**Kick-off: three-axis servo transfer for two-slide presses**

Integrators who refit a transfer press for one stamping plant need a long servo transfer that they can bolt in and tune to that plant's dies. Two gripper bars carry sheet parts from die to die. We expect to build six a year. It is a premium product: a stopped press costs the plant more than a cheaper transfer would save.

- **Work:** eight dies in two groups of four, at 905 mm pitch. The nearest dies of the two groups are 2,035 mm apart. Ten parts of up to 10 kg travel at once. Every station must report a missing part.
- **Pace:** 22 strokes a minute with each bar closing 300 mm and lifting 200 mm; 30 a minute with 180 and 100 mm. Three shifts.
- **Setting:** in all, each bar needs 600 mm of travel across the press and 250 mm in height. Parts lie in the dies 900 mm above the press bed.
- **Fit:** the press gives 3,370 mm across. The outer windows have consoles, their centres 9,450 mm apart, with M16 bolts at 100 mm pitch. Between the bolsters there are eight M20 bolts a side. Between the slides, the room above the bars belongs to the press. In the outer windows, the room below them belongs to the rolling bolsters. The whole may weigh 7 t.
- **Die change:** the tooling over each bolster leaves with its dies, on sliding rests that the bolster brings. Nobody enters the press. Left and right tooling must not be interchangeable.
- **Safety:** nothing may drop when power or air fails. Electrical equipment to EN 60204-1. The press's guards enclose the transfer.
- **Services:** 400 V three-phase, air at 6 bar, and oil at 200 to 300 bar from the press's die clamps.
- **Surroundings:** 5 to 40 °C, oil mist and metal dust.

Processes and suppliers are open.

# The design

## What the stroke rate asks for

Advancing the parts can have 120° of the crank. At 30 strokes a minute that is 0.67 s for 905 mm. A cycloidal move then peaks at 2.7 m/s and 2π × 0.905 / 0.667² = 12.8 m/s². I estimate a bar with its tooling at 370 kg, plus 50 kg of parts. The feed force is 420 × 12.8 = 5.4 kN before rotors and friction. At 22 strokes, lifting 200 mm in 50° peaks at 1.06 m/s. Such moves size the clamp and feed drives; the lift must also hold its load when the air fails.

## Holding a 12 m bar where the press leaves room

Each bar is 12,000 mm long, in five coupled sections. The press allows supports above the bars in the outer windows and below them in the middle. So two end units stand on the consoles, above the bars, and a middle unit stands between the bolsters. Each unit has a crossbeam, two carriages that close the bars, and two columns that lift them.

| Choice | Alternative | Why it loses |
|---|---|---|
| Three supports a bar | Two, 10.3 m apart | Sag 5wL⁴/384EI = 29 mm; the longest span is now 5.7 m and sags under 3 mm |
| Aluminium bar, 100 × 180 | Same section in steel | 350 kg more a bar adds 4.5 kN; the feed would need 12.4 kN of its 11.9 |
| Two feed motors a bar | One at one end | Its 5.9 kN leaves only 0.5 above the mass force for rotor and friction, and the other end could not uncouple itself |
| Lift gearbox 16:1 | 10:1 | 3.0 kN continuous does not hold the 3.5 kN of a column and its share of the bar without air |
| Wedge coupling | Cylinder pulling directly | 16 kN × 100/6 = 270 N m before a joint edge unloads; the cycle gives about 850 |

## Sixteen servo axes on one pinion size

Every axis has a module 3 rack and a 32-tooth pinion of 48 mm radius. The needs are estimates at 30 strokes a minute, with rotors and friction, still to be tested. Lifting 200 mm at 22 strokes takes 8% more acceleration, so up to 7.8 kN.

| Axis | Peak need / available | R.m.s. need / available | Pinion torque / gearbox rating |
|---|---|---|---|
| Clamp, each | 6.0 / 6.9 kN | 2.7 / 3.0 kN | 333 / 450 N m |
| Lift, each | 7.2 / 11.1 kN | 2.6 / 4.7 kN | 532 / 600 N m |
| Feed, two a bar | 7.9 / 11.9 kN | 4.6 / 5.3 kN | 285 / 600 N m each |

The available force is motor torque × ratio × 0.95 / 0.048 m; for the clamp, 35 × 10 × 0.95 / 0.048 = 6.9 kN.

The clamp runs on size 45 rails, 300 mm apart. Their worst load in running comes with the column lowest, when a feed motor's 5.94 kN acts 683 mm below the rails' middle: 4.1 kN m, or 6.8 kN a block. The push itself adds 1.5 kN and the overhung weight about 2.5 kN. Guide life is to be calculated with the supplier. Lift and feed use size 35. The end beam is a 250 × 380 box and sags about 0.1 mm with both carriages at its middle.

An 80 mm air cylinder takes 2.7 kN of each column's load. Its rod pulls through a spherical collar that floats 1.5 mm either way, so the column does not load the rod sideways.

## Letting the die bars go

At each joint a 40 mm stud enters the other half. Oil drives a forked 6° wedge behind it with 16 kN. At a friction of 0.1 this gives 16 / (0.207 + 0.100) = 52 kN of clamping, which stays when the pressure goes. Releasing uses 300 bar on the smaller piston side and still gives 18 kN.

For a change, the die bars are lowered onto the rests. The end sections pull them 100 mm off the middle section, which clears the 88 mm studs. Then the outer joints open and the ends run back another 100 mm. The middle section's rail lies underneath and continues on the die bars. Track rollers carry it, because they can pass the 0.5 mm gaps at the joints.

## What six a year means for the pieces

Eighteen beams a year do not pay for casting patterns, and solid beams would weigh 2.5 t each. Welded plate suits both.

| Pieces | Material | Process and what it asks |
|---|---|---|
| Crossbeams | S355 | Laser-cut, welded, stress-relieved. They are longer than our mills take, so rails and racks lie on 3 mm beds of cast steel-filled epoxy |
| Columns | S355 | Welded and stress-relieved, with 3 mm of stock on the seats for milling and grinding |
| Carriage, lift and foot plates | S355 | Sawn or laser-cut, ground on both sides, milled for gearboxes and blocks |
| Stops and holders | S355 | Sawn flat bar, drilled; most are reamed for a dowel |
| Bars, tooling rails | 6063-T6 | Extruded, sawn, drilled; rail seats milled in the bars |
| Couplings | 6061-T6, 42CrMo4 studs and wedges | Milled blocks; turned studs; ground wedges |
| Trays, shelves | S235 | Laser-cut and bent, mostly 3 to 5 mm |
| Hoods | DC01 | 2 mm sheet, bent and welded |

Most pieces with two or more dowels are reamed together, since two pins do not reliably enter holes finished apart. The steel feed rack sits on an aluminium ledge. Over 1,287 mm and 20 K they differ by 0.31 mm, so one rack pin slides in a slot with 1 mm either way.

Motors, gearboxes, racks, rails, cylinders, lock cylinders, grippers, buffers and chains are bought.

## Getting lines to a bar that moves three ways

An end unit's lines run in one chain along the beam, a second over the column and a third onto the bar. The middle unit has a floor chain and a small one under the bar. That makes sixteen chains. Each motor has one hybrid cable, and each link with a motor has its own earth connection. Inside the bars, air and bus run from valve module to valve module and cross the joints through docking couplers.

## Building and servicing it

Beams come first, then beds, rails and racks. Carriages are finished on the bench, where the second row of lift blocks is set to its own column's rails. The clamp drive and the balance cylinder go on next, then the column, the lift drive and the chains. The units are aligned in the press with shims before the bars go in. Each gearbox slides 3 mm in slots to set its mesh. Hoods come off with six screws.

## Verdict against the brief

| Target | Verdict |
|---|---|
| Ten 10 kg parts | Drives sized for it; to be tested |
| 22 and 30 strokes a minute, three shifts | To be tested; the clamp has only 13% of its peak and 10% of its continuous force spare. Three shifts are up to 43,200 strokes a day; fatigue life is to be calculated |
| 905 mm pitch | Met within each group; feed travel 1,200 mm |
| 2,035 mm between groups | Missed by the bars alone: it is two steps plus 225 mm, so one idle rest must shift the part by 225 mm |
| Missing part reported | Met: a sensor on each bar at every station |
| 600 and 250 mm setting travel | Met: 700 and 300 mm |
| Parts at 900 mm | Met: the sheet's level runs from 851 to 1,151 mm |
| Fit to the press | Bolt patterns met; 3,370 mm over the end plates fills the whole width, with no room for welding tolerance, so fitting is to be tested. The crossbeams must be shorter by that tolerance, with shims behind the middle unit's end plates. Ducts stand 37 mm and input boxes 22 mm above the bars between the slides, and the feed trays' arms and screws hang up to 13 mm below them in the outer windows; all must move |
| 7 t | Met by estimate, 6.1 t; to be weighed |
| Die change from outside | Met in layout: each joint opens 100 mm, past its 88 mm stud; to be tested |
| Left and right not interchangeable | Missed for a bolster turned end for end, since front left and rear right share a code; coding pins stop a straight swap. On the rear bar, the left and right codes at the middle section's joints must change places |
| Nothing drops | Met at rest by calculation: the rail clamps of one bar hold 12 kN against at most 11.1 kN, and the motor brakes hold 22 kN. Stopping a moving lift is to be tested. Should the brakes slip, the clamps' 8% is too little: stronger ones are to be chosen with the supplier, and the middle carriages have only 13 mm for longer ones. Springs keep the grippers shut without air; their hold on a part in a sudden stop is to be tested |
| EN 60204-1 | Earthing provided; to be tested |
| 5 to 40 °C, oil mist, dust | Rack growth covered. Over the 10.6 m between its feed pinions and 20 K the bar grows about 2.5 mm more than the press, so how its two feed motors share the force must be worked out; wipers and IP65 motors to be tested |
| Services | Met: 400 V, 6 bar, 200 and 300 bar |
| Premium cost | Not costed |

These weak spots stay open:

- **Sideways strength of the joints.** They stay shut to about 870 N m, against an estimated 850. At a friction of 0.15 it is only 650, so they need a stronger lock before release.
- **Supports in step.** Each millimetre that a middle lift lags adds about 0.2 kN m to the bar. The lag that stops the transfer is to be set.
- **End stops.** The absorbers at one end take 800 J, enough for 420 kg at 1.9 m/s, not 3 m/s. They depend on the drives' safe speed limit near the ends. That limit must allow for the rotors' energy too, and be proved before the bars run faster than the absorbers can stop. Taking 800 J in 25 mm also means at least 32 kN, which guides and screws must be calculated for.
- **Spares.** Pieces reamed together are sets, so a spare must be reamed to its mate. The plant must be asked which sets to stock.

The model that follows has none of these changes yet. Next come:

1. Rail clamps, crossbeams, joint locks, ducts, input boxes, and the feed trays' arms and screws; all hold up its release.
2. The codes and the idle rest, which hold it up too.
3. The proof of the speed limit, on the first transfer; it holds up only speeds that the absorbers cannot stop.

design.py (build123d, millimetres) builds the pieces and their assembly, and ends with product, the parts list, where each made piece names the folder of its shop programs. Part 1 of 5:

FILE: design.py
"""Three-axis servo press transfer: two gripper bars on two hanging end units and one standing middle unit."""
import math
from collections import defaultdict
from contextlib import contextmanager
from types import SimpleNamespace

from build123d import *

LEFT, RIGHT, FRONT, BACK, DOWN, UP = (-1, 0, 0), (1, 0, 0), (0, -1, 0), (0, 1, 0), (0, 0, -1), (0, 0, 1)
SIDES = (-1, 1)


def both(*sizes, about=0):
    return sorted(about + side * size for size in sizes for side in SIDES)


def grid(us, vs):
    return [(u, v) for u in us for v in vs]


def row(count, pitch, middle=0):
    return [middle + (k - (count - 1) / 2) * pitch for k in range(count)]


def rect(u0, u1, v0, v1):
    return [(u0, v0), (u1, v0), (u1, v1), (u0, v1)]


def square(width, height=None):
    return rect(*both(width / 2), *both((height or width) / 2))


# ---------------------------------------------------------------- sizes
# A unit's origin is the middle of its beam's rail face; its carriages stand toward -x.

# Screws, ISO 4762, ISO 7380 and ISO 10642: class 10.9, with a locking patch to DIN 267-27
PITCH = {5: 0.8, 6: 1, 8: 1.25, 10: 1.5, 12: 1.75, 16: 2}
FINE_PITCH = {12: 1, 18: 1, 23: 1, 25: 1.5}  # switches, couplers, plugs and shock absorbers
CLEAR = {5: 5.5, 6: 6.6, 8: 9, 10: 11, 12: 13.5}
COUNTERBORE = {6: 11, 8: 15, 10: 18, 12: 20}
CAP_HEAD = {5: (8.5, 4), 6: (10, 5), 8: (13, 6), 10: (16, 8), 12: (18, 10)}
BUTTON_HEAD = {5: (9.5, 2.75, 3), 6: (10.5, 3.3, 4), 8: (14, 4.4, 5)}
SUNK_HEAD = {6: (13.44, 4), 10: (22.4, 6), 12: (26.88, 8)}
LOCK_NUT = {5: (8, 4.7, 6.2), 6: (10, 5.2, 7)}  # ISO 7040
PIN_D, STOP_PIN_D, PIN_L, PIN_SEAT = 8, 12, 24, 14  # ISO 2338; at each joint that a drive or a stop loads in shear
PIN_SLOT = 2  # a feed rack's second pin has this much play along the ledge, for the holes' scatter and for steel on aluminium
DIAMOND_SHANK, DIAMOND_LAND, DIAMOND_W = 8.02, 2, 7  # a lock cylinder's second pin is relieved toward the first

# Stock
HEAVY, THICK, MEDIUM, PLATE, LIGHT, STRIP, SHEET, SKIN = 25, 20, 15, 12, 10, 4, 3, 2
BEND_R, THICK_BEND_R = 4, 7
LEAD_IN = 1
STOCK = 3  # milled and ground off the seats of rails, racks and blocks once a column is welded and stress-relieved
VENT_D, VENT_Z = 9, (-180, -20)  # they vent a column in the furnace, and take the screws that hold it for milling
GRINDING = 0.3
GROOVE, RECESS, POCKET_R = 2, 3, 12  # milled seats, whose shoulders align rails and blocks
RUN = 0.04  # clearance on the diameter

# Where the units stand, and their travel
END_X, END_Z, MID_X, MID_Z = 4865, 1655, 655, 485
BAR_X, BAR_Y, BAR_Z = 480, 850, 1125
CLAMP_RANGE = (-320, 380)  # positive closes the bars
LIFT_RANGE = (-220, 80)  # from just over the middle unit to just under the end carriages
FEED_RANGE = tuple(both(600, about=-BAR_X))
OVERRUN, LIFT_OVERRUN = 10, 2  # from the controller's limits to the buffers and shock absorbers
CLAMP_STROKE, LIFT_STROKE = 300, 200  # up to 22 strokes a minute; 180 and 100 at the full 30
JAW_RANGE = (-60, 0)

# Profile rail guides, sizes 45 and 35 to ISO 12090-1
GUIDE_45 = SimpleNamespace(w=45, h=38, pitch=105, screw=12, sunk=17, top=60, block_w=86, block_l=139, steel_l=97, gap=9.5, holes=60, tap=10, tap_depth=17)
GUIDE_35 = SimpleNamespace(w=34, h=29, pitch=80, screw=8, sunk=12, top=48, block_w=70, block_l=112, steel_l=80, gap=7.5, holes=50, tap=8, tap_depth=12)
GUIDE_PLAY = 0.03
CLAMP_RAIL, CLOSING_RAIL, TOP_RAIL = 3045, 210, 1740
RAIL_GAP, RAIL_EASE = 0.5, 30  # where two rails meet under a coupling
CLAMP_RAIL_Z, CLAMP_BLOCK_Y = 150, 240

# Racks and pinions, module 3, 20 degrees, DIN 867
MODULE, PINION_TEETH, BACKLASH = 3, 32, 0.15
PINION_R, TOOTH_PITCH = MODULE * PINION_TEETH / 2, MODULE * math.pi
RACK_W, RACK_BACK, RACK_HOLE, RACK_SUNK, RACK_PIN = 29, 26, 16, 9, 35
CLAMP_RACK, LIFT_RACK, FEED_RACK = (168, 7), (64, 4), (144, 6)  # teeth, screws
PINION_GAP, PINION_W, PINION_L, PINION_RECESS, WASHER_T = 2, 31, 48, 19, 6
SPLINE_TEETH, SPLINE_ROOT, SPLINE_TIP = 18, 35.6, 39.6  # DIN 5480 W 40 x 2
MESH_PLAY = 3  # each gearbox slides in slots toward its rack, and is screwed tight when the backlash is right
FELT_TEETH, FELT_W, FELT_GAP, FELT_BORE, FELT_COLLAR, FELT_PORT = 18, 25, 4, 12, 18, 6  # a felt wheel oils each pinion
FELT_R = MODULE * FELT_TEETH / 2
FELT_AXIS = PINION_R + FELT_R

# Motors and gearboxes, IEC 60072 flange FF165
FLANGE, FLANGE_T, BOLT_CIRCLE, MOTOR_SPIGOT, MOTOR_SHAFT, MOTOR_SHAFT_L = 140, 14, 165, 130, 32, 58
FLANGE_HOLES = square(BOLT_CIRCLE * math.cos(math.radians(45)))
GEAR_D, GEAR_SPIGOT, GEAR_L, EAR_T, EAR_R, STRAIGHT_L = 138, 110, 40, 15, 12, 100
EAR_SPAN = (160, 80)  # the screws of a straight gearbox stand beside its motor flange
GEAR_HOLES = {"Clamp": square(*EAR_SPAN), "Lift": FLANGE_HOLES, "Feed": square(*reversed(EAR_SPAN))}  # x is toward the rack
HUB_D, HUB_SCREW = 64, (22, -30)
ANGLE_AXIS, ANGLE_L, ANGLE_FLANGE = 140, 196, 165
MOTOR_W, MOTOR_L, ENCODER_L, SOCKET_BACK, PLUG_H, PLUG_L = 132, 200, 20, 25, 24, 45
FEED_MOTOR_L = 440
SETTING_T, CARRIAGE_T, LIFT_PLATE_T, BRACKET_GAP = 6, 40, 24, 45
CARRIAGE_FRONT = -GUIDE_45.top - CARRIAGE_T
STRAIGHT_REACH = SETTING_T - CARRIAGE_FRONT - PINION_GAP
ANGLE_REACH = BRACKET_GAP + HEAVY - PINION_GAP
RATIO, EFFICIENCY = {"Clamp": 10, "Lift": 16, "Feed": 5}, 0.95  # the lift holds its load even without air
SPEED = {"Clamp": 1500, "Lift": 1150, "Feed": 3000}  # mm/s, at 3000 to 3700 rpm
SLIDE_TORQUE, FEED_TORQUE = (15, 35), (27, 60)  # N m rated and peak
# The electronic cam overlaps its cycloidal moves. In degrees of the crank from the top: advance 300 to 60, lower 30 to 80, jaws open 80 to 98,
# bars open 85 to 155, return 120 to 240, bars close 205 to 275, jaws shut 262 to 280, lift 280 to 330.
# At 30 strokes a minute, with rotors and friction, clamp, lift and feed need 6.0, 7.2 and 7.9 kN at the peak (they have 6.9, 11.1 and 11.9),
# and 2.7, 2.6 and 4.6 kN r.m.s. (they have 3.0, 4.7 and 5.3).

# Crossbeams
PRESS_W, BEAM_W, BEAM_H, BEAM_LIP = 3370, 250, 380, 6
# A beam is too long to be milled. Its rails and racks lie on beds of steel-filled epoxy, cast against a levelled master on the welded, stress-relieved
# and straightened box. They take up 2 of bow or twist either way, and bear 14 MPa of the 160 that they can
BED_T, BED_SHOULDER = 3, 6
FACE_T = BED_T + HEAVY
BEAM_TOP, BEAM_FLOOR, BEAM_CEILING = BEAM_H / 2, HEAVY - BEAM_H / 2, BEAM_H / 2 - LIGHT
RIB_Y = both(420, 1050)
END_PLATE_X, END_PLATE_Z, RETURN_W = (-55, 335), (-245, 715), 370
POST_W, POST_T, FILLER_L = 60, 30, 815
CONSOLE_PITCH, CONSOLE_THREAD = 100, 32  # M16 bolts from the press's consoles
MID_PLATE_X, MID_PLATE_H, MID_PLATE_T = (-55, 275), 890, 15
PRESS_HOLES = grid(row(4, 88, sum(MID_PLATE_X) / 2), (28, MID_PLATE_H - 28))
SOCKET_Y, SOCKET_HOLES = 1500, square(176, 40)
STOP_Z, STOP_SIZE, STOP_HOLES = -75, (100, 50, 70), grid([0], both(20))
BUFFER_D, BUFFER_L, BUFFER_STUD = 40, 50, 14
LUG_L, LUG_W, LUG_H, LUG_SUNK, LUG_BUFFER, LUG_SCREWS = 100, 40, 42, 13, 22, both(18)

# What differs between the hanging and the standing carriages
MID_Y = 760
CLOSING_REACH = CLAMP_RANGE[1] + OVERRUN + BUFFER_L  # the inner buffers of two carriages meet over the middle of their beam
END = SimpleNamespace(name="", beam=PRESS_W - 2 * HEAVY, y=775, half=320, z=(-240, 200), gear=(-240, -25), base=CARRIAGE_FRONT - LIFT_PLATE_T,
                      rail_y=85, blocks=(-175, 305), rail_z=-340, rail=960, column_half=120, column_z=(-355, 655), depth=178, front_t=PLATE,
                      rack_z=35, lift_z=215, bracket_z=(110, 370), bracket_screws=row(4, 70, 240), felt_side=1, cylinder_z=-45, port=RIGHT, elbow=UP)
MID = SimpleNamespace(name="Middle ", beam=PRESS_W - 2 * MID_PLATE_T, y=MID_Y, half=MID_Y - CLOSING_REACH, z=(-205, 215), gear=(-205, -42), base=CARRIAGE_FRONT,
                      rail_y=62, blocks=(-75, 140), rail_z=-228, rail=670, column_half=100, column_z=(-228, 487), depth=102, front_t=THICK,
                      rack_z=-135, lift_z=160, bracket_z=(72, 248), bracket_screws=row(3, 48, 140), felt_side=-1, cylinder_z=-126, port=LEFT, elbow=FRONT)
COLUMN_BACK_T, COLUMN_GAP, RACK_INSET = THICK - STOCK, GUIDE_35.top - RECESS, 8
BLOCK_SUNK = 12
BLOCK_FLOAT = 0.5  # between the second row of lift blocks and the wall of their recess
LIFT_AXIS = COLUMN_GAP + RACK_INSET + RACK_BACK + PINION_R
BRACKET_L = 222
RAIL_CLAMP_L = 90
LIFT_PLATE = [(-155, -240), (195, -240), (195, 375), (-195, 375), (-195, 100), (-155, 70)]
LIFT_PLATE_SCREWS, DOWELS, DOWEL_D = grid(both(135), (-205, -20, 165)), grid([0], (-200, 160)), 16
CARRIAGE_BUFFER_Z = -150
STOP_Y = MID.y + MID.half - CLAMP_RANGE[0] + OVERRUN + BUFFER_L + STOP_SIZE[1] / 2
DOG_Y, DOG_Z = END.y - CLOSING_REACH - LUG_L / 2, 80  # the lug on an end carriage's back holds the inner buffer, and meets the beam's
BEAM_LUG_RISE = 10  # across the gap behind the carriage
BEAM_LUG_Y = END.y - DOG_Y + LUG_L - CLAMP_RANGE[0] + OVERRUN + BUFFER_L
TOW_SCREW_Y = (-188, -152)

# Lift stops. An end column lands with a lug on two buffers, and rises onto those on its foot;
# a middle column lands on two buffers under its head, and its sole rises onto a third
LIFT_DOG_Z, LIFT_LUG_Y, HEAD_BUFFERS, SOLE_TONGUE = 625, both(25), grid([65], both(30)), (44, 24)
END_LUG_Z = LIFT_DOG_Z - LUG_W / 2 + LIFT_RANGE[0] - LIFT_OVERRUN - BUFFER_L - LUG_L / 2
MID_LUG_Z = MID.column_z[0] + LIFT_RANGE[1] + LIFT_OVERRUN + BUFFER_L + LUG_L / 2

# Balance cylinder, bore 80: it pulls with 2.7 kN at 6 bar, and has stroke left when the lift's buffers are fully squeezed
CYLINDER_W, CYLINDER_L, CYLINDER_CAP, CYLINDER_X, ROD_D = 94, 420, 44, -100, 25
CYLINDER_STROKE, CYLINDER_GLAND, CYLINDER_NOSE, PISTON_T = 340, 32, 2, 24
ELBOW_D, ELBOW_OUT, ELBOW_L, ELBOW_Z = 28, 17, 32, 18  # G1/2
CHEEK_Y, SPACER_T, SPACER_H = 165, 40, 30
CYLINDER_Y = CHEEK_Y + HEAVY + SPACER_T + CYLINDER_W / 2
CYLINDER_SCREW_Z = (CYLINDER_GLAND, CYLINDER_L - CYLINDER_GLAND)
CYLINDER_SCREW_X, CHEEK_SCREWS = 34, (45, 180, 315)
SPARE_STROKE = (CYLINDER_STROKE - LIFT_RANGE[1] + LIFT_RANGE[0]) / 2
ROD_OUT = LIFT_RANGE[1] + SPARE_STROKE + CYLINDER_NOSE
# A rod pulls by a spherical collar in a conical seat that floats in its arm, so that the column puts no side load on the rod's bush
CUP_D, CUP_BORE, CUP_MOUTH, CUP_T, CUP_ANGLE = 36, 23.2, 31, 7.5, 120  # DIN 6319 D
COLLAR_D, COLLAR_NECK, COLLAR_L, COLLAR_R = 32, 19, 15, 27
COLLAR_LEDGE, COLLAR_FLOAT, COLLAR_PLAY = 4, 3, 0.5  # it floats on the diameter, and has play along the rod

# Foot and hood of an end column; x from the column's back
COLUMN_X = END.base - COLUMN_GAP
FOOT_X, FOOT_HALF, WING_W, WING_H = (-432, 161), 135, 105, 46
BAR_H, BAR_W = 180, 100
BAR_WALL, BAR_DECK, BAR_CORNER = 9, 14, 9
FOOT_T, FOOT_GAP = 24, GUIDE_35.top - 2 * GROOVE
FOOT_TOP = BAR_Z + BAR_H / 2 + FOOT_GAP + FOOT_T - END_Z
FEED_BLOCK_X, FEED_AXIS_X, OIL_WAY_X = (-245, -5), -285, -125
FEED_AXIS_Y = END.y - BAR_Y + BAR_W / 2 - GROOVE + RACK_BACK + PINION_R
FELT_REACH = {"Clamp": GUIDE_45.top - FELT_GAP, "Lift": BRACKET_GAP - FELT_GAP, "Feed": STRAIGHT_REACH + PINION_GAP - FOOT_T - FELT_GAP}
WING_SCREWS, FOOT_BUFFERS = row(3, 250), grid([66], both(85))
FOOT_CHEEK_H = 146
FOOT_CHEEK = [(-305, 0), (-2, 0), (-2, FOOT_CHEEK_H), (-198, FOOT_CHEEK_H), (-198, 108)]
FOOT_SCREWS = [(-141, 92), (-88, 54), (-42, 92)]
FOOT_PINS, EDGE_SCREW_X, EDGE_PIN_X = [(-150, 40), (-32, 128)], row(6, 48, -138), (-234, -42)
SWITCH_X, SWITCH_Y, SWITCH_D, SWITCH_UP, SWITCH_GAP = -417, 40, 12, 16, 3
# Feed stops. A bar runs outward onto two shock absorbers; an uncoupled end section runs inward with the buffer on its cap onto a lug
ABSORBER_D, ABSORBER_L, ABSORBER_STROKE, ABSORBER_Y = 25, 100, 25, both(36)
HOLDER_SIZE, HOLDER_NOTCH, HOLDER_BRIDGE, HOLDER_SCREWS = (60, 118), 38, 15, square(40, 22)
HOLDER_X = FOOT_X[1] - HOLDER_SIZE[0] / 2
FOOT_LUG_Y, FOOT_LUG_W = 53, 34  # between the guide block and the pinion's way in
HOOD_FRONT, HOOD_CORNER, HOOD_RIDGE, HOOD_REAR = -440, -376, -212, -172
HOOD_HALF, HOOD_NOSE = 140, 78
HOOD_SILL, HOOD_EAVE, HOOD_TOP = -333, 458, 676
HOOD_SCREW_Z, HOOD_WINDOW_X, HOOD_WINDOW_Z, HOOD_WINDOW = (-150, 230, 610), -288, (85, 325), (72, 118)
HOOD_NOTCH = [(-276, HOOD_SILL), (HOOD_REAR, HOOD_SILL), (HOOD_REAR, -218), (-202, -218), (-202, -257)]
LOUVRE_X, LOUVRE_Z = -272, row(6, 29, -178)
SIGN, SIGN_T, SIGN_Z = (146, 350), 1, 75
CABLE_PORT_Z = 330

# Head and sole of a middle column; x from the column's back
HEAD_X, HEAD_HALF, HEAD_T, HEAD_BLOCK_X = (-230, 215), 125, THICK - STOCK, (-170, 155)
HEAD_CLAMP_X, SOLE_SCREW_Y = 48, both(14)

# Shelf, bridge and chain channels
SHELF_Z, SHELF_HALF, SHELF_BACK, SHELF_LIP, GUSSET = 590, 310, 247, 45, 130
WALL_SCREWS, WALL_PORT = grid(both(145), (230, 350)), (232, 505)
BRIDGE_X, BRIDGE_HALF, BRIDGE_H, BRIDGE_LEG = (-58, 230), 150, 180, 45
CHANNEL_W, CHANNEL_D, CHANNEL_H, CHANNEL_FOOT_T, CHANNEL_X = 160, 65, 360, 5, (-320, 26)
CHANNEL_SCREWS, CHANNEL_PORT = grid([36], both(95)), rect(10, 52, -55, 55)

# Energy chains: outer radius, height, width
CLAMP_CHAIN = SimpleNamespace(r=185, h=50, w=222, bend=1230, fixed=195, moving=155)
LIFT_CHAIN = SimpleNamespace(r=(CHANNEL_X[1] - CHANNEL_X[0]) / 2 - SHEET, h=50, w=144, bend=1025, end=85)
FEED_CHAIN = SimpleNamespace(r=147.5, h=50, w=100, straight=820, y=140, fixed=-444, moving=605)
FLOOR_CHAIN = SimpleNamespace(r=165, h=55, w=166, bend=1125, fixed=660, moving=100, x=-370)
HEAD_CHAIN = SimpleNamespace(r=135, h=40, w=72, bend=-285, fixed=-185, moving=350, y=-102)
CHAIN_WALL, CHAIN_LINK, TONGUE_L, TONGUE_HOLE = 5, 62, 32, 22
TRAY_Y, TRAY_W, TRAY_H, STAND_L, STAND_H, STAND_Y = (160, 1560), 242, 55, 310, 95, (350, 1230)
TRAY_Z = SHELF_Z + CLAMP_CHAIN.h - 2 * CLAMP_CHAIN.r - SHEET
GROMMET_Y, GROMMET = TRAY_Y[0] - 40, (150, 36)
SQUEEZE = 0.6  # a grommet over its hole
STAND_SCREWS = [(-60, -110), (60, 110)]
FLOOR_TRAY_Y, FLOOR_TRAY_W, FLOOR_TRAY_H, FLOOR_TRAY_T = (300, 1645), 192, 45, 5
FLOOR_SOCKET_Y, FLOOR_SOCKET_HOLES = 600, grid(both(74), [0])
FEED_TRAY_X, FEED_TRAY_L, FEED_TRAY_W, FEED_TRAY_SCREWS = 830, 520, 150, grid(both(150), [62])
FEED_TRAY_Z = FOOT_TOP + END_Z - BAR_Z + FEED_CHAIN.h - 2 * FEED_CHAIN.r - SHEET
TRAY_ARM_X, TRAY_ARM_W, TRAY_ARM_SCREWS = (650, 925), 30, both(22)
ROOF_TRAY_L, ROOF_TRAY_W, ROOF_TRAY_Z, ROOF_TRAY_SCREWS = 780, 150, -83, grid(row(3, 330), [24])

# Earth screws, one for each lead
EARTH_BEAM_Y, EARTH_WALL, EARTH_COLUMN_Z, EARTH_MIDDLE = SOCKET_Y - 120, (42, 470), 240, (-140, -180)
TERMINAL_T, TERMINAL_L, TERMINAL_H = 1.2, 22, 4

# Cables and hoses, their bend radius in diameters, and their lanes across an end unit's chain
BEND = 3.2
SERVO, AIR, BUS, PILOT, LEAD = (14, "black rubber"), (10, "#44607a plastic"), (8, "black rubber"), (4, "#8fa6b8 plastic"), (4, "grey plastic")
BALANCE, RELEASE, OIL = (22, "black rubber"), (6, "#44607a plastic"), (4, "black plastic")  # bores 16, 4 and 2.5
TWIN = (6, "black rubber")  # two hydraulic hoses DN 2 side by side, 400 bar
EARTH = (6, "green and yellow plastic")  # 10 mm2, EN 60204-1
LANES = {"feed oil": (-68, OIL), "switch": (-62, LEAD), "lock": (-55, TWIN), "bus": (-46, BUS), "air": (-35, AIR), "feed": (-21, SERVO), "clamp": (-5, SERVO),
         "lift": (11, SERVO), "balance": (31, BALANCE), "release": (47, RELEASE), "clamp oil": (54, OIL), "lift oil": (60, OIL), "earth": (67, EARTH)}
LANE_SHIFT, RELEASE_Y = 12, 145  # past the bridge's leg, and between column and cylinder
RACK_BERTH, HEAD_TURN = 12, 15  # beside a middle lift rack, and between a head chain's end and the gearbox bracket that it sinks past

# Gripper bars; a section's origin is its middle, +y toward the dies
END_BAR, DIE_BAR, MID_BAR = 2040, 3170, 1580
STATION_PITCH = 905
END_SECTION = SimpleNamespace(length=END_BAR, stations=(-610, 190), valves=(-675, -185), boxes=(), rail=1220, rail_x=-230, duct=0, name="End")
DIE_SECTION = SimpleNamespace(length=DIE_BAR, stations=row(4, STATION_PITCH), valves=row(6, 540), boxes=row(4, 850), rail=3000, rail_x=0, duct=2890, under_rail=1600, name="Die")
MID_SECTION = SimpleNamespace(length=MID_BAR, stations=row(4, 394), valves=row(4, 394), boxes=both(470), rail=1400, rail_x=0, duct=1300, under_rail=MID_BAR - RAIL_GAP, name="Middle")
TOOL_Z, TOOL_RAIL_H, TOOL_RAIL_T, SLOT_FLOOR, SLOT_LIP = -5, 70, 25, 10, 6
FEED_RACK_X, LEDGE_L, LEDGE_W, LEDGE_H = 326, 1356, 20, 20
FEED_RACK_Z = FOOT_TOP + END_Z - BAR_Z - STRAIGHT_REACH - PINION_GAP
LEDGE_SCREWS, LEDGE_PINS = row(7, 200), row(4, 320)
END_BAR_X = MID_BAR / 2 + DIE_BAR + END_BAR / 2
FEED_SPAN = END_X - COLUMN_X - END_BAR_X  # from an end section's middle to its column, at mid stroke
BAR_LUG_X = FEED_SPAN - BAR_X - FEED_RANGE[1] - OVERRUN - ABSORBER_STROKE - FOOT_X[1] - LUG_W / 2
FOOT_LUG_X = FEED_SPAN - BAR_X - FEED_RANGE[0] - END_BAR / 2 + PLATE + 2 * OVERRUN + BUFFER_L + LUG_L / 2
CAP_EAR_Y, CAP_EAR_Z, CAP_BUFFER = (-22, 76), 131, (56, BAR_H / 2 + FOOT_GAP / 2)
# For a bar change, 100 short of the advanced place, the end sections pull the die bars 100 off the middle section on sliding rests,
# let go, and run back 100 more
REST_D, REST_HOLES = 16, square(1800, 60)  # for the pins of the bolster's bar rests, which carry a die bar during a change
TOOL_SCREW_PITCH, DUCT_SCREW_PITCH = 420, 900
ROW_CLEAR, ROW_POSITION = 7, 0.6  # a die bar's tool rail and duct have holes to ISO 273 coarse, drilled from the same templates as the bar
DUCT_W, DUCT_H, DUCT_Z, DUCT_SCREW_Z = 30, 60, 97, 83
VALVE_SCREWS, BOX_SCREWS, CAP_SCREWS = [(-54, -20), (54, 20)], grid(both(72), [0]), square(BAR_W - 20, BAR_H - 20)
BOX_Y, HOSE_Z, PORT_D = -10, -58, 25
END_INLETS, MID_INLETS = (490, 530), (499, 540)  # air with bus, and the locks' oil
# Each valve and input box covers a window of three overlapping holes. Its lines are plugged outside the bar, and their slack goes back in as a loop
VALVE_WINDOW, VALVE_BODY, VALVE_DEPTH, VALVE_ROWS = (50, row(3, 24)), (92, 42), 20, (TOOL_Z + 10, TOOL_Z - 12)
BOX_WINDOW, BOX_STEM, BOX_PORT_Z = (36, row(3, 26)), (24, 20), 62

# Fingers; they slide along their T-slot to suit the dies
FINGER_SPACING, BASE_SIZE, BASE_SCREWS, ARM_D, ARM_WALL, ARM_L = 120, (64, 25, 50), both(21), 20, 3, 160
ARM_GROUND = ARM_D - 0.1  # the drawn tube is ground to slide into its reamed base
STEM_D, STEM_Y, GRIPPER_Z, JAW_PIVOT = 16, 183, -40, (0, 70, 6)
SENSOR_Y, SENSOR_L, SHEET_Z = 28, 48, -9
SENSOR_REACH, SENSOR_GAP, SENSOR_H = 80, 2, 25  # it looks up at the sheet from beside the fixed jaw

COUPLING_T, COUPLING_R, PLUG_END, PLUG_PLAY, SLOT_W = 30, 2, 78, 0.8, 61
PLUG_SIZE = (BAR_W - 2 * BAR_WALL - PLUG_PLAY, BAR_H - 2 * (BAR_DECK + BAR_CORNER) - PLUG_PLAY)
COUPLING_SCREWS, COUPLING_SUNK = CAP_SCREWS, 11
COUPLING_PINS = grid(both(24), [(BAR_DECK - BAR_H) / 2])  # either side of the rail's groove
RAIL_WAY = rect(0, PLUG_END, *both(GUIDE_35.w / 2 + 0.5))
RELIEF, RELIEF_H = 0.5, 92  # the tail bears at its top and bottom only
STUD_D, STUD_PLAY, STUD_Z, STUD_NOSE, STUD_HEAD = 40, 0.14, 31, 88, (50, 18)
STUD_PIN_X, STUD_PIN_L = COUPLING_T + STUD_HEAD[1] / 2, 80
NOSE_START, NOSE_H, NOSE_R, NECK_W, NECK_R, NOTCH_L = 28, 22, 3, 18, 4.5, 30
CONE_D, CONE_Z, CONE_SEAT, CONE_NOSE = 16, -62, 16, 16
BUSH_D, BUSH_L = 26, 16  # DIN 179
WEAR_T, WEAR_Z, WEAR_SCREWS = 7, (-18, 44), grid(both(14), [-6])
WEDGE_W, WEDGE_Z, WEDGE_H, WEDGE_T, WEDGE_ANGLE = 60, 3, 37, 30, 6  # it locks itself from a friction of 0.053
WEDGE_X, WEDGE_BRIDGE, FORK_R = COUPLING_T + WEAR_T, 12, 6.5
WEDGE_DROP, LOCK_STROKE = 21, 25  # 4 either way take up 0.42 of tolerance and wear
LOCK_SIZE, LOCK_H, LOCK_BORE, LOCK_ROD, LOCK_FLOOR, LOCK_PISTON = (2 * WEAR_T + WEDGE_T, 60), 54, 32, 16, 7, 14
LOCK_X, LOCK_Z = COUPLING_T + LOCK_SIZE[0] / 2, WEDGE_Z - WEDGE_DROP - LOCK_H - 1
LOCK_SCREWS, LOCK_PINS = grid(both(23), both(20, about=LOCK_H / 2)), grid(both(23), [LOCK_H / 2])
LOCK_MPA, RELEASE_MPA = 20, 30  # it pulls harder than it pushed, so it frees the wedge at any friction
LOCK_FORCE, RELEASE_FORCE = (round(mpa * math.pi / 4 * (LOCK_BORE ** 2 - rod ** 2), -2) for mpa, rod in ((LOCK_MPA, 0), (RELEASE_MPA, LOCK_ROD)))
MEDIA_D, MEDIA_Y, MEDIA_Z, MEDIA_COLLAR = 18, 18, 63, 6
CODE_Z = dict(zip(("left", "right", "outer"), row(3, 16, -22)))  # a pin in the tail finds the one open hole of its own head only
BAR_LINES = {AIR: (32, 5, -MEDIA_Y), BUS: (14, 25, MEDIA_Y)}  # port on a valve, lane in the bar, place of the coupler
OIL_LANE, LOCK_PORTS = (-35, -42), ((-20, -42), (-20, HOSE_Z))


# ---------------------------------------------------------------- features

def pose(origin, z_dir, x_dir=None):
    return Location(Plane(origin=origin, x_dir=x_dir or (BACK if z_dir[0] else RIGHT), z_dir=z_dir))


def spots(way, level, pattern=((0, 0),)):
    """Places on a face that looks along way; the pattern gives the other two coordinates."""
    axis = [abs(v) for v in way].index(1)
    return [pose((*spot[:axis], level, *spot[axis:]), way) for spot in pattern]


def around(centres, pattern):
    return [(u + du, v + dv) for u, v in centres for du, dv in pattern]


def outline(points, radius=0):
    with BuildSketch() as sketch:
        Polygon(*points, align=None)
        if radius:
            fillet(sketch.vertices(), radius)
    return sketch.sketch


def slots(centres, length, width, angle=0):
    with BuildSketch() as sketch:
        with Locations(*centres):
            SlotOverall(length, width, rotation=angle)
    return sketch.sketch


def bend_radius(thickness):
    return THICK_BEND_R if thickness > STRIP else BEND_R


def folded(points, thickness):
    """The section of a bent sheet that lies to the left of the points."""
    line = [Vector(point) for point in points]
    normals = [Vector(UP).cross(b - a).normalized() for a, b in zip(line, line[1:])]
    pairs = list(zip(normals[:1] + normals, normals + normals[-1:]))
    other = [point + (a + b) * (thickness / (1 + a.dot(b))) for point, (a, b) in zip(line, pairs)]
    with BuildSketch() as sketch:
        Polygon(*line, *other[::-1], align=None)
        for near, far, (a, b) in list(zip(line, other, pairs))[1:-1]:
            outer, inner = (near, far) if a.cross(b).Z > 0 else (far, near)
            fillet(sketch.vertices().sort_by_distance(inner)[0], bend_radius(thickness))
            fillet(sketch.vertices().sort_by_distance(outer)[0], bend_radius(thickness) + thickness)
    return sketch.sketch


def pad(axis, start, end, shape, radius=0, mode=Mode.ADD):
    """Extrudes a sketch, or an outline of points, from start to end along an axis."""
    plane, way = {"x": (Plane.YZ, RIGHT), "y": (Plane.XZ, BACK), "z": (Plane.XY, UP)}[axis]
    sketch = outline(shape, radius) if isinstance(shape, list) else shape
    extrude(Pos(Vector(way) * start) * (plane * sketch), amount=end - start, dir=way, mode=mode)


def cut(axis, start, end, shape, radius=0):
    pad(axis, start, end, shape, radius, Mode.SUBTRACT)


def turn(profile, place=Location(), mode=Mode.ADD):
    """Revolves (radius, height) points about the z axis of a place."""
    revolve(place * (Plane.XZ * outline(profile)), Axis.Z.located(place), mode=mode)


def boss(places, d, height):
    with Locations(*places):
        Cylinder(d / 2, height, align=(Align.CENTER, Align.CENTER, Align.MIN))


def drill(places, d, depth):
    with Locations(*places):
        Cylinder(d / 2, depth, align=(Align.CENTER, Align.CENTER, Align.MAX), mode=Mode.SUBTRACT)


def tap(places, size, depth):
    """A blind thread, with the tap drill three pitches deeper."""
    drill(places, size, depth)
    drill(places, round(size - PITCH[size], 1), depth + math.ceil(3 * PITCH[size]))


def counterbore(places, size, thickness, depth):
    drill(places, CLEAR[size], thickness)
    drill(places, COUNTERBORE[size], depth)


def countersink(places, size, thickness, clear=None):
    rim, r = SUNK_HEAD[size][0] / 2, (clear or CLEAR[size]) / 2
    for place in places:
        turn([(0, 0), (rim, 0), (r, r - rim), (r, -thickness), (0, -thickness)], place, Mode.SUBTRACT)


def seat(places, d, depth, point=0):
    """An H7 bore with a lead-in."""
    for place in places:
        turn([(0, 0), (d / 2 + LEAD_IN, 0), (d / 2, -LEAD_IN), (d / 2, -depth), (0, -depth - point)], place, Mode.SUBTRACT)


def blind_seat(places, d):
    seat(places, d, PIN_SEAT, point=0.3 * d)


def slot_seat(place, width, play, depth):
    """A slot with a lead-in, along the x of its place."""
    mouth, bore = (slots([(0, 0)], d + play, d) for d in (width + 2 * LEAD_IN, width))
    extrude(place * bore, amount=-depth, mode=Mode.SUBTRACT)
    extrude(place * Rot(180, 0, 0) * mouth, amount=LEAD_IN, taper=45, mode=Mode.SUBTRACT)


def gear_seat(place, depth):
    slot_seat(place, GEAR_SPIGOT, MESH_PLAY, depth)


def lug_seat(places, thickness):
    """Two threads and a dowel's seat under each stop lug; through, unless the plate is thicker than 25."""
    screws = [place * Pos(x, 0) for place in places for x in LUG_SCREWS]
    if thickness > HEAVY:
        tap(screws, 10, 20)
        blind_seat(places, STOP_PIN_D)
    else:
        drill(screws, 10, thickness)
        seat(places, STOP_PIN_D, thickness)


def rail_holes(guide, length, start=0):
    return row(int(length // guide.pitch), guide.pitch, start + length / 2)


def rack_holes(rack, start=0):
    teeth, count = rack
    return row(count, teeth * TOOTH_PITCH / count, start + teeth * TOOTH_PITCH / 2)


def rack_pins(rack, start=0):
    return [start + RACK_PIN, start + rack[0] * TOOTH_PITCH - RACK_PIN]


def block_holes(guide, us, vs):
    return around(grid(us, vs), square(guide.holes))


def tongue_holes(chain, about=0):
    return both(min(chain.w // 3, 48), about=about)


# ---------------------------------------------------------------- crossbeams

BEAM_LUGS = [pose((BED_T, side * BEAM_LUG_Y, DOG_Z), LEFT, (0, -side, 0)) for side in SIDES]


def make_beam_face(unit=END):
    rack_z = unit.gear[1] + PINION_R + RACK_HOLE
    with BuildPart() as part:
        pad("x", BED_T, FACE_T, square(unit.beam, BEAM_H))
        drill(spots(LEFT, BED_T, grid(row((CLAMP_RAIL + CLOSING_RAIL) // GUIDE_45.pitch, GUIDE_45.pitch), both(CLAMP_RAIL_Z))), 12, HEAVY)
        drill(spots(LEFT, BED_T, grid(both(*rack_holes(CLAMP_RACK)), [rack_z])), 8, HEAVY)
        seat(spots(LEFT, BED_T, grid(both(*rack_pins(CLAMP_RACK)), [rack_z])), PIN_D, HEAVY)
        if unit is MID:
            drill(spots(LEFT, BED_T, around(grid(both(STOP_Y), [STOP_Z]), STOP_HOLES)), 12, HEAVY)
        else:
            lug_seat(BEAM_LUGS, HEAVY)
    return part.part


def make_rail_bed():
    length = CLAMP_RAIL + CLOSING_RAIL
    with BuildPart() as part:
        pad("z", *both(BED_T), rect(0, length, *both(GUIDE_45.w / 2 + BED_SHOULDER)))
        cut("z", 0, BED_T, rect(0, length, *both((GUIDE_45.w + RUN) / 2)))
        drill(spots(UP, 0, grid(rail_holes(GUIDE_45, length), [0])), CLEAR[GUIDE_45.screw], BED_T)
    return part.part


def make_rack_bed():
    with BuildPart() as part:
        pad("z", -BED_T, 0, rect(0, CLAMP_RACK[0] * TOOTH_PITCH, -RACK_BACK, -2 * MODULE))
        drill(spots(UP, 0, grid(rack_holes(CLAMP_RACK) + rack_pins(CLAMP_RACK), [-RACK_HOLE])), CLEAR[8], BED_T)
    return part.part


def make_middle_beam_face():
    return make_beam_face(MID)


def make_beam_floor(unit=END):
    sockets = grid([BEAM_W / 2], both(SOCKET_Y))
    with BuildPart() as part:
        pad("z", -HEAVY, 0, rect(FACE_T, BEAM_W + BEAM_LIP, *both(unit.beam / 2)))
        if unit is END:
            cut("z", -HEAVY, 0, slots(sockets, 150, 40))  # cable ways
            drill(spots(UP, 0, around(sockets, SOCKET_HOLES)), 6, HEAVY)
            tap(spots(DOWN, -HEAVY, grid([BEAM_W / 2], both(EARTH_BEAM_Y))), 6, 12)
        else:
            drill(spots(UP, 0, [(BEAM_W / 2, 0)]), VENT_D, HEAVY)  # vents the closed box in the furnace
    return part.part


def make_middle_beam_floor():
    return make_beam_floor(MID)


def make_beam_top(unit=END):
    with BuildPart() as part:
        pad("z", 0, LIGHT, rect(FACE_T, BEAM_W, *both(unit.beam / 2)))
        if unit is END:
            cut("z", 0, LIGHT, slots(grid([BEAM_W / 2], both(GROMMET_Y)), *GROMMET))  # cable ways
            drill(spots(UP, LIGHT, [(BEAM_W / 2 + side * x, side * y) for side in SIDES for x, y in around(grid([0], STAND_Y), STAND_SCREWS)]), 8, LIGHT)
    return part.part


def make_middle_beam_top():
    return make_beam_top(MID)


def make_beam_back(unit=END):
    with BuildPart() as part:
        pad("x", -LIGHT, 0, rect(*both(unit.beam / 2), BEAM_FLOOR, BEAM_CEILING))
    return part.part


def make_middle_beam_back():
    return make_beam_back(MID)


def make_beam_rib():
    """Its snipped corners pass the long seams and its hole the cables"""
    with BuildPart() as part:
        pad("y", *both(LIGHT / 2), rect(FACE_T, BEAM_W - LIGHT, BEAM_FLOOR, BEAM_CEILING))
        chamfer(part.edges().filter_by(Axis.Y), 20)
        drill(spots(BACK, LIGHT / 2, [(BEAM_W / 2, 0)]), 150, LIGHT)
    return part.part


def make_end_plate():
    """With the return flange it stands on a console of the press's upright, levelled on shims and bolted from below"""
    with BuildPart() as part:
        pad("y", *both(HEAVY / 2), rect(*END_PLATE_X, *END_PLATE_Z))
        tap(spots(DOWN, END_PLATE_Z[0], grid(row(4, CONSOLE_PITCH, sum(END_PLATE_X) / 2), [0])), 16, CONSOLE_THREAD)
    return part.part


def make_return_flange():
    with BuildPart() as part:
        pad("x", -HEAVY, 0, rect(*both(RETURN_W / 2), *END_PLATE_Z))
        tap(spots(DOWN, END_PLATE_Z[0], grid([-HEAVY / 2], row(3, CONSOLE_PITCH))), 16, CONSOLE_THREAD)
    return part.part


def make_flange_post(length=END_PLATE_Z[1] - END_PLATE_Z[0]):
    with BuildPart() as part:
        pad("z", 0, length, square(POST_T, POST_W))
    return part.part


def make_filler_post():
    return make_flange_post(FILLER_L)


def make_middle_end_plate():
    with BuildPart() as part:
        pad("y", *both(MID_PLATE_T / 2), rect(*MID_PLATE_X, 0, MID_PLATE_H))
        drill(spots(BACK, MID_PLATE_T / 2, PRESS_HOLES), 22, MID_PLATE_T)  # M20 bolts of the press, ISO 273
    return part.part


def make_stop_block():
    height, width, length = STOP_SIZE
    with BuildPart() as part:
        pad("x", -height, BED_T, square(width, length))
        counterbore(spots(LEFT, -height, STOP_HOLES), 12, height + BED_T, 40)
        tap(spots(BACK, width / 2, [(CARRIAGE_FRONT + CARRIAGE_T / 2, 0)]), 10, 16)
    return part.part


def make_stop_lug(width=LUG_W, rise=0):
    """Holds a buffer or meets one, at the end of an axis's travel"""
    with BuildPart() as part:
        pad("z", 0, LUG_H + rise, square(LUG_L, width))
        counterbore(spots(UP, LUG_H + rise, grid(LUG_SCREWS, [0])), 10, LUG_H + rise, LUG_SUNK)
        blind_seat(spots(DOWN, 0), STOP_PIN_D)
        if width == LUG_W:
            tap(spots(RIGHT, LUG_L / 2, [(0, LUG_BUFFER + rise)]), 10, 16)
    return part.part


def make_beam_lug():
    return make_stop_lug(rise=BEAM_LUG_RISE)


def make_foot_lug():
    return make_stop_lug(FOOT_LUG_W)


def make_absorber_holder():
    """Straddles the feed rail under a foot"""
    length = HOLDER_SIZE[0]
    with BuildPart() as part:
        pad("z", -LUG_H, 0, square(*HOLDER_SIZE))
        cut("z", -LUG_H, -HOLDER_BRIDGE, square(length, HOLDER_NOTCH))
        drill(spots(UP, 0, HOLDER_SCREWS), 10, HOLDER_BRIDGE)
        seat(spots(UP, 0), STOP_PIN_D, HOLDER_BRIDGE)
        drill(spots(RIGHT, length / 2, grid(ABSORBER_Y, [-LUG_H / 2])), ABSORBER_D, length)
    return part.part


# ---------------------------------------------------------------- carriages

def bracket_y(unit):
    return -unit.column_half - BRACKET_GAP - HEAVY / 2


def upright_screws(unit):
    """Where the gearbox bracket and the cylinder cheek are screwed on from behind"""
    return grid([bracket_y(unit)], unit.bracket_screws) + grid([CHEEK_Y + HEAVY / 2], [unit.cylinder_z + z for z in CHEEK_SCREWS])


def bracket_pins(unit):
    return [sum(unit.bracket_screws[:2]) / 2, sum(unit.bracket_screws[-2:]) / 2]


def lift_block_screws(unit):
    """For the four guide blocks and the two rail clamps midway between them"""
    return block_holes(GUIDE_35, both(unit.rail_y), [*unit.blocks, sum(unit.blocks) / 2])


def block_recess(unit):
    """The guide blocks on the rack's side lie against its shoulder; the others are set to the column's rails, and then screwed tight"""
    shoulder = unit.rail_y + GUIDE_35.block_w / 2
    return rect(-shoulder, shoulder + BLOCK_FLOAT, *unit.column_z)


def lift_lugs(unit):
    """Between the lift rails, from the face of the plate that carries the blocks."""
    if unit is END:
        return [pose((RECESS, y, END_LUG_Z), LEFT, UP) for y in LIFT_LUG_Y]
    return [pose((RECESS, 0, MID_LUG_Z), LEFT, DOWN)]


def lift_holes(unit, thickness):
    cut("x", 0, RECESS, block_recess(unit))
    counterbore(spots(RIGHT, thickness, lift_block_screws(unit)), 8, thickness, BLOCK_SUNK)
    counterbore(spots(RIGHT, thickness, upright_screws(unit)), 10, thickness, 11)
    seat(spots(LEFT, 0, grid([bracket_y(unit)], bracket_pins(unit))), PIN_D, thickness)
    lug_seat(lift_lugs(unit), thickness - RECESS)


def clamp_gear(unit):
    return pose((0, *unit.gear), LEFT, UP)


def lift_gear(unit):
    return pose((-LIFT_AXIS, -HEAVY / 2, unit.lift_z), FRONT)


def make_carriage_plate(unit=END):
    gear = clamp_gear(unit)
    with BuildPart() as part:
        pad("x", 0, CARRIAGE_T, rect(*both(unit.half), *unit.z))
        gear_seat(gear, CARRIAGE_T)
        drill([gear * Pos(hole) for hole in GEAR_HOLES["Clamp"]], 10, CARRIAGE_T)
        drill(spots(LEFT, 0, grid([unit.half - 25], both(40))), 10, CARRIAGE_T)  # for lifting eyes
        tap(spots(RIGHT, CARRIAGE_T, around([unit.gear], [(FELT_AXIS, 0)])), 8, 14)
        counterbore(spots(LEFT, 0, block_holes(GUIDE_45, both(CLAMP_BLOCK_Y), both(CLAMP_RAIL_Z))), 10, CARRIAGE_T, 14)
        if unit is END:
            tap(spots(LEFT, 0, LIFT_PLATE_SCREWS), 12, 22)
            seat(spots(LEFT, 0, DOWELS), DOWEL_D, CARRIAGE_T)
            lug_seat(spots(RIGHT, CARRIAGE_T, grid(both(DOG_Y), [DOG_Z])), CARRIAGE_T)
        else:
            lift_holes(unit, CARRIAGE_T)
            for way, y in ((FRONT, -unit.half), (BACK, unit.half)):
                tap(spots(way, y, [(CARRIAGE_T / 2, CARRIAGE_BUFFER_Z)]), 10, 16)
            tap(spots(DOWN, unit.z[0], grid([CARRIAGE_T / 2], TOW_SCREW_Y)), 8, 18)
            tap(spots(LEFT, 0, [EARTH_MIDDLE]), 6, 12)
    return part.part


def make_middle_carriage_plate():
    return make_carriage_plate(MID)


def make_lift_plate():
    with BuildPart() as part:
        pad("x", 0, LIFT_PLATE_T, LIFT_PLATE, 8)
        lift_holes(END, LIFT_PLATE_T)
        counterbore(spots(LEFT, 0, LIFT_PLATE_SCREWS), 12, LIFT_PLATE_T, 13)
        seat(spots(LEFT, RECESS, DOWELS), DOWEL_D, LIFT_PLATE_T)
        drill(spots(LEFT, 0, WALL_SCREWS), 10, LIFT_PLATE_T)
    return part.part


def make_setting_plate():
    """Sets the clamp pinion level with its rack, and slides with the gearbox."""
    with BuildPart() as part:
        pad("z", 0, SETTING_T, square(EAR_SPAN[0] + 2 * EAR_R + 4, FLANGE + 18), 8)
        drill(spots(UP, SETTING_T), GEAR_SPIGOT + 1, SETTING_T)
        cut("z", 0, SETTING_T, slots(GEAR_HOLES["Clamp"], CLEAR[10] + MESH_PLAY, CLEAR[10]))
    return part.part


def make_gearbox_bracket(unit=END):
    axis = [(-LIFT_AXIS, unit.lift_z)]
    with BuildPart() as part:
        pad("y", *both(HEAVY / 2), rect(-BRACKET_L, 0, *unit.bracket_z))
        fillet(part.edges().filter_by(Axis.Y).group_by(Axis.X)[0], 22)
        gear_seat(lift_gear(unit), HEAVY)
        drill(spots(FRONT, -HEAVY / 2, around(axis, [(0, unit.felt_side * FELT_AXIS)])), 8, HEAVY)
        drill(spots(FRONT, -HEAVY / 2, around(axis, FLANGE_HOLES)), 10, HEAVY)
        tap(spots(RIGHT, 0, grid([0], unit.bracket_screws)), 10, 20)
        blind_seat(spots(RIGHT, 0, grid([0], bracket_pins(unit))), PIN_D)
        if unit is END:
            drill(spots(FRONT, -HEAVY / 2, around(axis, [(-50, 118), (10, 118)])), 22, HEAVY)  # sight and grease holes
    return part.part


def make_middle_gearbox_bracket():
    return make_gearbox_bracket(MID)


def make_cylinder_cheek():
    with BuildPart() as part:
        pad("y", 0, HEAVY, rect(CYLINDER_X - CYLINDER_W / 2, 0, 0, CYLINDER_SCREW_Z[1] + SPACER_H / 2))
        cut("y", 0, HEAVY, slots(grid([-85], both(85, about=CYLINDER_L / 2)), 135, 60, 90))
        drill(spots(FRONT, 0, grid(both(CYLINDER_SCREW_X, about=CYLINDER_X), CYLINDER_SCREW_Z)), CLEAR[8], HEAVY)
        tap(spots(RIGHT, 0, grid([HEAVY / 2], CHEEK_SCREWS)), 10, 20)
    return part.part


def make_cylinder_spacer():
    with BuildPart() as part:
        pad("y", 0, SPACER_T, square(CYLINDER_W - 4, SPACER_H))
        drill(spots(FRONT, 0, grid(both(CYLINDER_SCREW_X), [0])), CLEAR[8], SPACER_T)
    return part.part


WASHER_PROFILE = [(CLEAR[12] / 2, 0), (25, 0), (25, WASHER_T - 0.5), (24.5, WASHER_T), (CLEAR[12] / 2, WASHER_T)]


def make_pinion_washer():
    with BuildPart() as part:
        turn(WASHER_PROFILE)
    return part.part


# ---------------------------------------------------------------- columns

LIFT_DOG = pose((STOCK, 0, LIFT_DOG_Z), RIGHT, BACK)

def rail_seats(unit):
    """The rails lie against the tongue that is left between them"""
    return [rect(*sorted((side * (unit.rail_y - GUIDE_35.w / 2), side * unit.column_half)), *unit.column_z) for side in SIDES]


def make_column_back(unit=END):
    with BuildPart() as part:
        pad("x", -COLUMN_BACK_T, STOCK, rect(*both(unit.column_half - PLATE), *unit.column_z))
        for strip in rail_seats(unit):
            cut("x", 0, STOCK, strip)
        drill(spots(RIGHT, STOCK, grid([0], VENT_Z)), VENT_D, THICK)
        drill(spots(RIGHT, 0, grid(both(unit.rail_y), rail_holes(GUIDE_35, unit.rail, unit.rail_z))), 8, COLUMN_BACK_T)
        if unit is END:
            lug_seat([LIFT_DOG], THICK)
        else:
            tap(spots(DOWN, unit.column_z[0], grid([STOCK - THICK / 2], SOLE_SCREW_Y)), 10, 20)
    return part.part


def make_middle_column_back():
    return make_column_back(MID)


def side_seats(unit, rack):
    """Where a column's side is machined: for the rack, and for a foot's cheek, which stops on the shoulder"""
    low, high = unit.column_z
    spans = [(low, FOOT_TOP + FOOT_CHEEK_H)] + [(unit.rack_z - 5, high)] * rack if unit is END else [(low, high - MEDIUM)] * rack
    return [rect(-unit.depth, 0, *span) for span in spans]


def make_column_side(unit=END, rack=False):
    stock = (-STOCK, 0) if rack else (PLATE, MEDIUM)
    with BuildPart() as part:
        pad("y", 0, PLATE, rect(-unit.depth, 0, *unit.column_z))
        if rack or unit is END:
            pad("y", *stock, rect(-unit.depth, 0, *unit.column_z))
            for strip in side_seats(unit, rack):
                cut("y", *stock, strip)
        if rack:
            drill(spots(FRONT, 0, grid([RACK_HOLE - RACK_BACK - RACK_INSET], rack_holes(LIFT_RACK, unit.rack_z))), 8, PLATE)
            seat(spots(FRONT, 0, grid([RACK_HOLE - RACK_BACK - RACK_INSET], rack_pins(LIFT_RACK, unit.rack_z))), PIN_D, PLATE)
        if unit is END:
            drill(spots(FRONT, -STOCK, grid([-unit.depth / 2], VENT_Z)), VENT_D, MEDIUM + STOCK)
            drill(spots(FRONT, 0, around([(0, FOOT_TOP)], FOOT_SCREWS)), 12, PLATE)
            outside = (FRONT, 0) if rack else (BACK, PLATE)
            seat(spots(*outside, around([(0, FOOT_TOP)], FOOT_PINS)), PIN_D, PLATE)
    return part.part


def make_column_rack_side():
    return make_column_side(END, rack=True)


def make_middle_column_side():
    return make_column_side(MID)


def make_middle_column_rack_side():
    return make_column_side(MID, rack=True)


def make_column_front():
    with BuildPart() as part:
        pad("x", -PLATE, 0, rect(*both(END.column_half), *END.column_z))
        for z in HOOD_SCREW_Z:
            pad("x", -PLATE, 0, rect(*both(HOOD_HALF - SKIN), *both(18, about=z)))
        for way, side in ((FRONT, -1), (BACK, 1)):
            tap(spots(way, side * (HOOD_HALF - SKIN), grid([-PLATE / 2], HOOD_SCREW_Z)), 6, 12)
        cut("x", -PLATE, 0, rect(-70, 70, *both(45, about=CABLE_PORT_Z)), 20)  # cable way
        drill(spots(LEFT, -PLATE, grid(both(EARTH_WALL[0]), [EARTH_COLUMN_Z])), 6, PLATE)
    return part.part


def make_middle_column_front():
    with BuildPart() as part:
        pad("x", -MID.front_t, 0, rect(*both(MID.column_half), *MID.column_z))
        tap(spots(DOWN, MID.column_z[0], grid([-MID.front_t / 2], SOLE_SCREW_Y)), 10, 20)
    return part.part


def make_column_lid():
    channel = [(CHANNEL_X[0] - COLUMN_X, 0)]
    with BuildPart() as part:
        pad("z", 0, LIGHT, rect(-END.depth - PLATE, 0, *both(END.column_half)))
        cut("z", 0, LIGHT, around(channel, rect(8, 105, -62, 62)), 15)
        drill(spots(UP, LIGHT, around(channel, CHANNEL_SCREWS)), 6, LIGHT)
    return part.part


def collar_seat(spot, thickness):
    """From below, in a plate whose top is at z = 0."""
    mouth = spots(DOWN, -thickness, [spot])
    drill(mouth, COLLAR_NECK + COLLAR_FLOAT, thickness)
    drill(mouth, CUP_D + COLLAR_FLOAT, thickness - COLLAR_LEDGE)


CUP_Z, CUP_SLOPE = COLLAR_L - COLLAR_PLAY - COLLAR_LEDGE - CUP_T, 1 / math.tan(math.radians(CUP_ANGLE / 2))
COLLAR_CENTRE = CUP_Z + CUP_SLOPE * CUP_MOUTH / 2 - COLLAR_R / math.sin(math.radians(CUP_ANGLE / 2))
COLLAR_CROWN = [(d / 2, COLLAR_CENTRE + math.sqrt(COLLAR_R ** 2 - d ** 2 / 4)) for d in (COLLAR_D, COLLAR_NECK)]
COLLAR_PROFILE = [(0, 0), (COLLAR_D / 2, 0), *COLLAR_CROWN, (COLLAR_NECK / 2, COLLAR_L - 0.3), (COLLAR_NECK / 2 - 0.3, COLLAR_L), (0, COLLAR_L)]


def make_rod_collar():
    """It is screwed tight onto a balance rod's end"""
    with BuildPart() as part:
        with BuildSketch(Plane.XZ):
            with BuildLine():
                Polyline(*COLLAR_PROFILE[3:], *COLLAR_PROFILE[:3])
                RadiusArc(*COLLAR_CROWN, -COLLAR_R)
            make_face()
        revolve(axis=Axis.Z)
        countersink(spots(DOWN, 0), 12, COLLAR_L)
    return part.part


def make_balance_arm():
    """The balance cylinder pulls the column up by it"""
    reach = CYLINDER_Y - END.column_half - STOCK
    with BuildPart() as part:
        pad("z", -HEAVY, 0, [(-100, 0), (40, 0), (28, reach + 28), (-28, reach + 28)])
        collar_seat((0, reach), HEAVY)
    return part.part


def sole_screws():
    return grid([STOCK - THICK / 2, -MID.depth - MID.front_t / 2], SOLE_SCREW_Y)


def make_column_sole():
    rod, front, half, (tip, tongue) = CYLINDER_X + COLUMN_GAP, -MID.depth - MID.front_t - 4, MID.column_half, SOLE_TONGUE
    with BuildPart() as part:
        pad("z", -MEDIUM, 0, [(front, -half), (6, -half), (6, -tongue), (tip, -tongue), (tip, tongue), (6, tongue), (6, half),
                              (rod + 28, CYLINDER_Y + 28), (rod - 28, CYLINDER_Y + 28), (front, half)], 4)
        collar_seat((rod, CYLINDER_Y), MEDIUM)
        countersink(spots(DOWN, -MEDIUM, sole_screws()), 10, MEDIUM)
    return part.part


def head_seat(side):
    return rect(*HEAD_X, *both(GUIDE_35.block_w / 2, about=side * (BAR_Y - MID.y)))


def make_column_head_left(side=1):
    """The bar runs over it on that side."""
    with BuildPart() as part:
        pad("z", 0, THICK, rect(*HEAD_X, *sorted((side * HEAD_HALF, -side * (MID.column_half + 12)))), 10)
        cut("z", HEAD_T, THICK, head_seat(side))
        drill(spots(UP, THICK, HEAD_BUFFERS), 10, THICK)
        drill(spots(UP, HEAD_T, block_holes(GUIDE_35, (*HEAD_BLOCK_X, HEAD_CLAMP_X), [side * (BAR_Y - MID.y)])), CLEAR[8], HEAD_T)
    return part.part


def make_column_head_right():
    return make_column_head_left(-1)


def foot_gear(side):
    return pose((FEED_AXIS_X, -side * FEED_AXIS_Y, 0), UP, BACK)


def foot_lug(side):
    return pose((FOOT_LUG_X, side * (BAR_Y - END.y - FOOT_LUG_Y), -FOOT_T), DOWN, LEFT)


def foot_groove(side):
    """The feed's guide blocks lie in it"""
    return rect(FOOT_X[0] - 2 * POCKET_R, FEED_BLOCK_X[1] + GUIDE_35.block_l / 2 + POCKET_R, *both((GUIDE_35.block_w + RUN) / 2, about=side * (BAR_Y - END.y)))


def make_foot_plate_left(side=1):
    """The bar runs under it on that side."""
    axis, bar, cheek = -side * FEED_AXIS_Y, side * (BAR_Y - END.y), END.column_half + MEDIUM / 2
    with BuildPart() as part:
        pad("z", -FOOT_T, 0, rect(*FOOT_X, *both(FOOT_HALF)))
        cut("z", -FOOT_T, GROOVE - FOOT_T, foot_groove(side), POCKET_R)
        gear_seat(foot_gear(side), FOOT_T)
        drill([foot_gear(side) * Pos(hole) for hole in GEAR_HOLES["Feed"]] + spots(UP, 0, FOOT_BUFFERS), 10, FOOT_T)
        drill(spots(UP, 0, block_holes(GUIDE_35, FEED_BLOCK_X, [bar]) + grid(EDGE_SCREW_X, both(cheek)) + [(OIL_WAY_X, axis)]), CLEAR[8], FOOT_T)
        seat(spots(UP, 0, grid(EDGE_PIN_X, [side * cheek])), PIN_D, FOOT_T)
        drill(spots(UP, 0, [(FEED_AXIS_X + FELT_AXIS, axis)]), 8, FOOT_T)
        drill(spots(UP, 0, [(SWITCH_X, bar + side * SWITCH_Y)]), SWITCH_D, FOOT_T)
        drill(spots(UP, 0, around([(HOLDER_X, bar)], HOLDER_SCREWS)), CLEAR[10], FOOT_T)
        seat(spots(DOWN, -FOOT_T, [(HOLDER_X, bar)]), STOP_PIN_D, FOOT_T)
        lug_seat([foot_lug(side)], FOOT_T)
        tap(spots(UP, 0, grid([FEED_CHAIN.fixed + TONGUE_HOLE], tongue_holes(FEED_CHAIN, bar - side * FEED_CHAIN.y))), 5, 10)
        for way, y in ((FRONT, -FOOT_HALF), (BACK, FOOT_HALF)):
            tap(spots(way, y, [(sum(FOOT_X) / 2 + x, -HEAVY / 2) for x in WING_SCREWS]), 6, 10)
    return part.part


def make_foot_plate_right():
    return make_foot_plate_left(-1)


def make_foot_cheek():
    """Each cheek goes onto the column by itself; the foot plate is then screwed to their milled edges."""
    with BuildPart() as part:
        pad("y", *both(MEDIUM / 2), FOOT_CHEEK)
        drill(spots(BACK, MEDIUM / 2, FOOT_SCREWS), CLEAR[12], MEDIUM)
        seat(spots(BACK, MEDIUM / 2, FOOT_PINS), PIN_D, MEDIUM)
        tap(spots(DOWN, 0, grid(EDGE_SCREW_X, [0])), 8, 19)
        blind_seat(spots(DOWN, 0, grid(EDGE_PIN_X, [0])), PIN_D)
    return part.part


def make_foot_wing():
    """Keeps hands and dirt from the feed pinion and guide."""
    with BuildPart() as part:
        pad("x", *both((FOOT_X[1] - FOOT_X[0]) / 2), folded([(0, 0), (0, -WING_H), (WING_W, -WING_H)], STRIP))
        drill(spots(FRONT, 0, grid(WING_SCREWS, [-HEAVY / 2])), CLEAR[6], STRIP)
    return part.part


def roof_z(x):
    return HOOD_EAVE + (x - HOOD_FRONT) * (HOOD_TOP - HOOD_EAVE) / (HOOD_RIDGE - HOOD_FRONT)
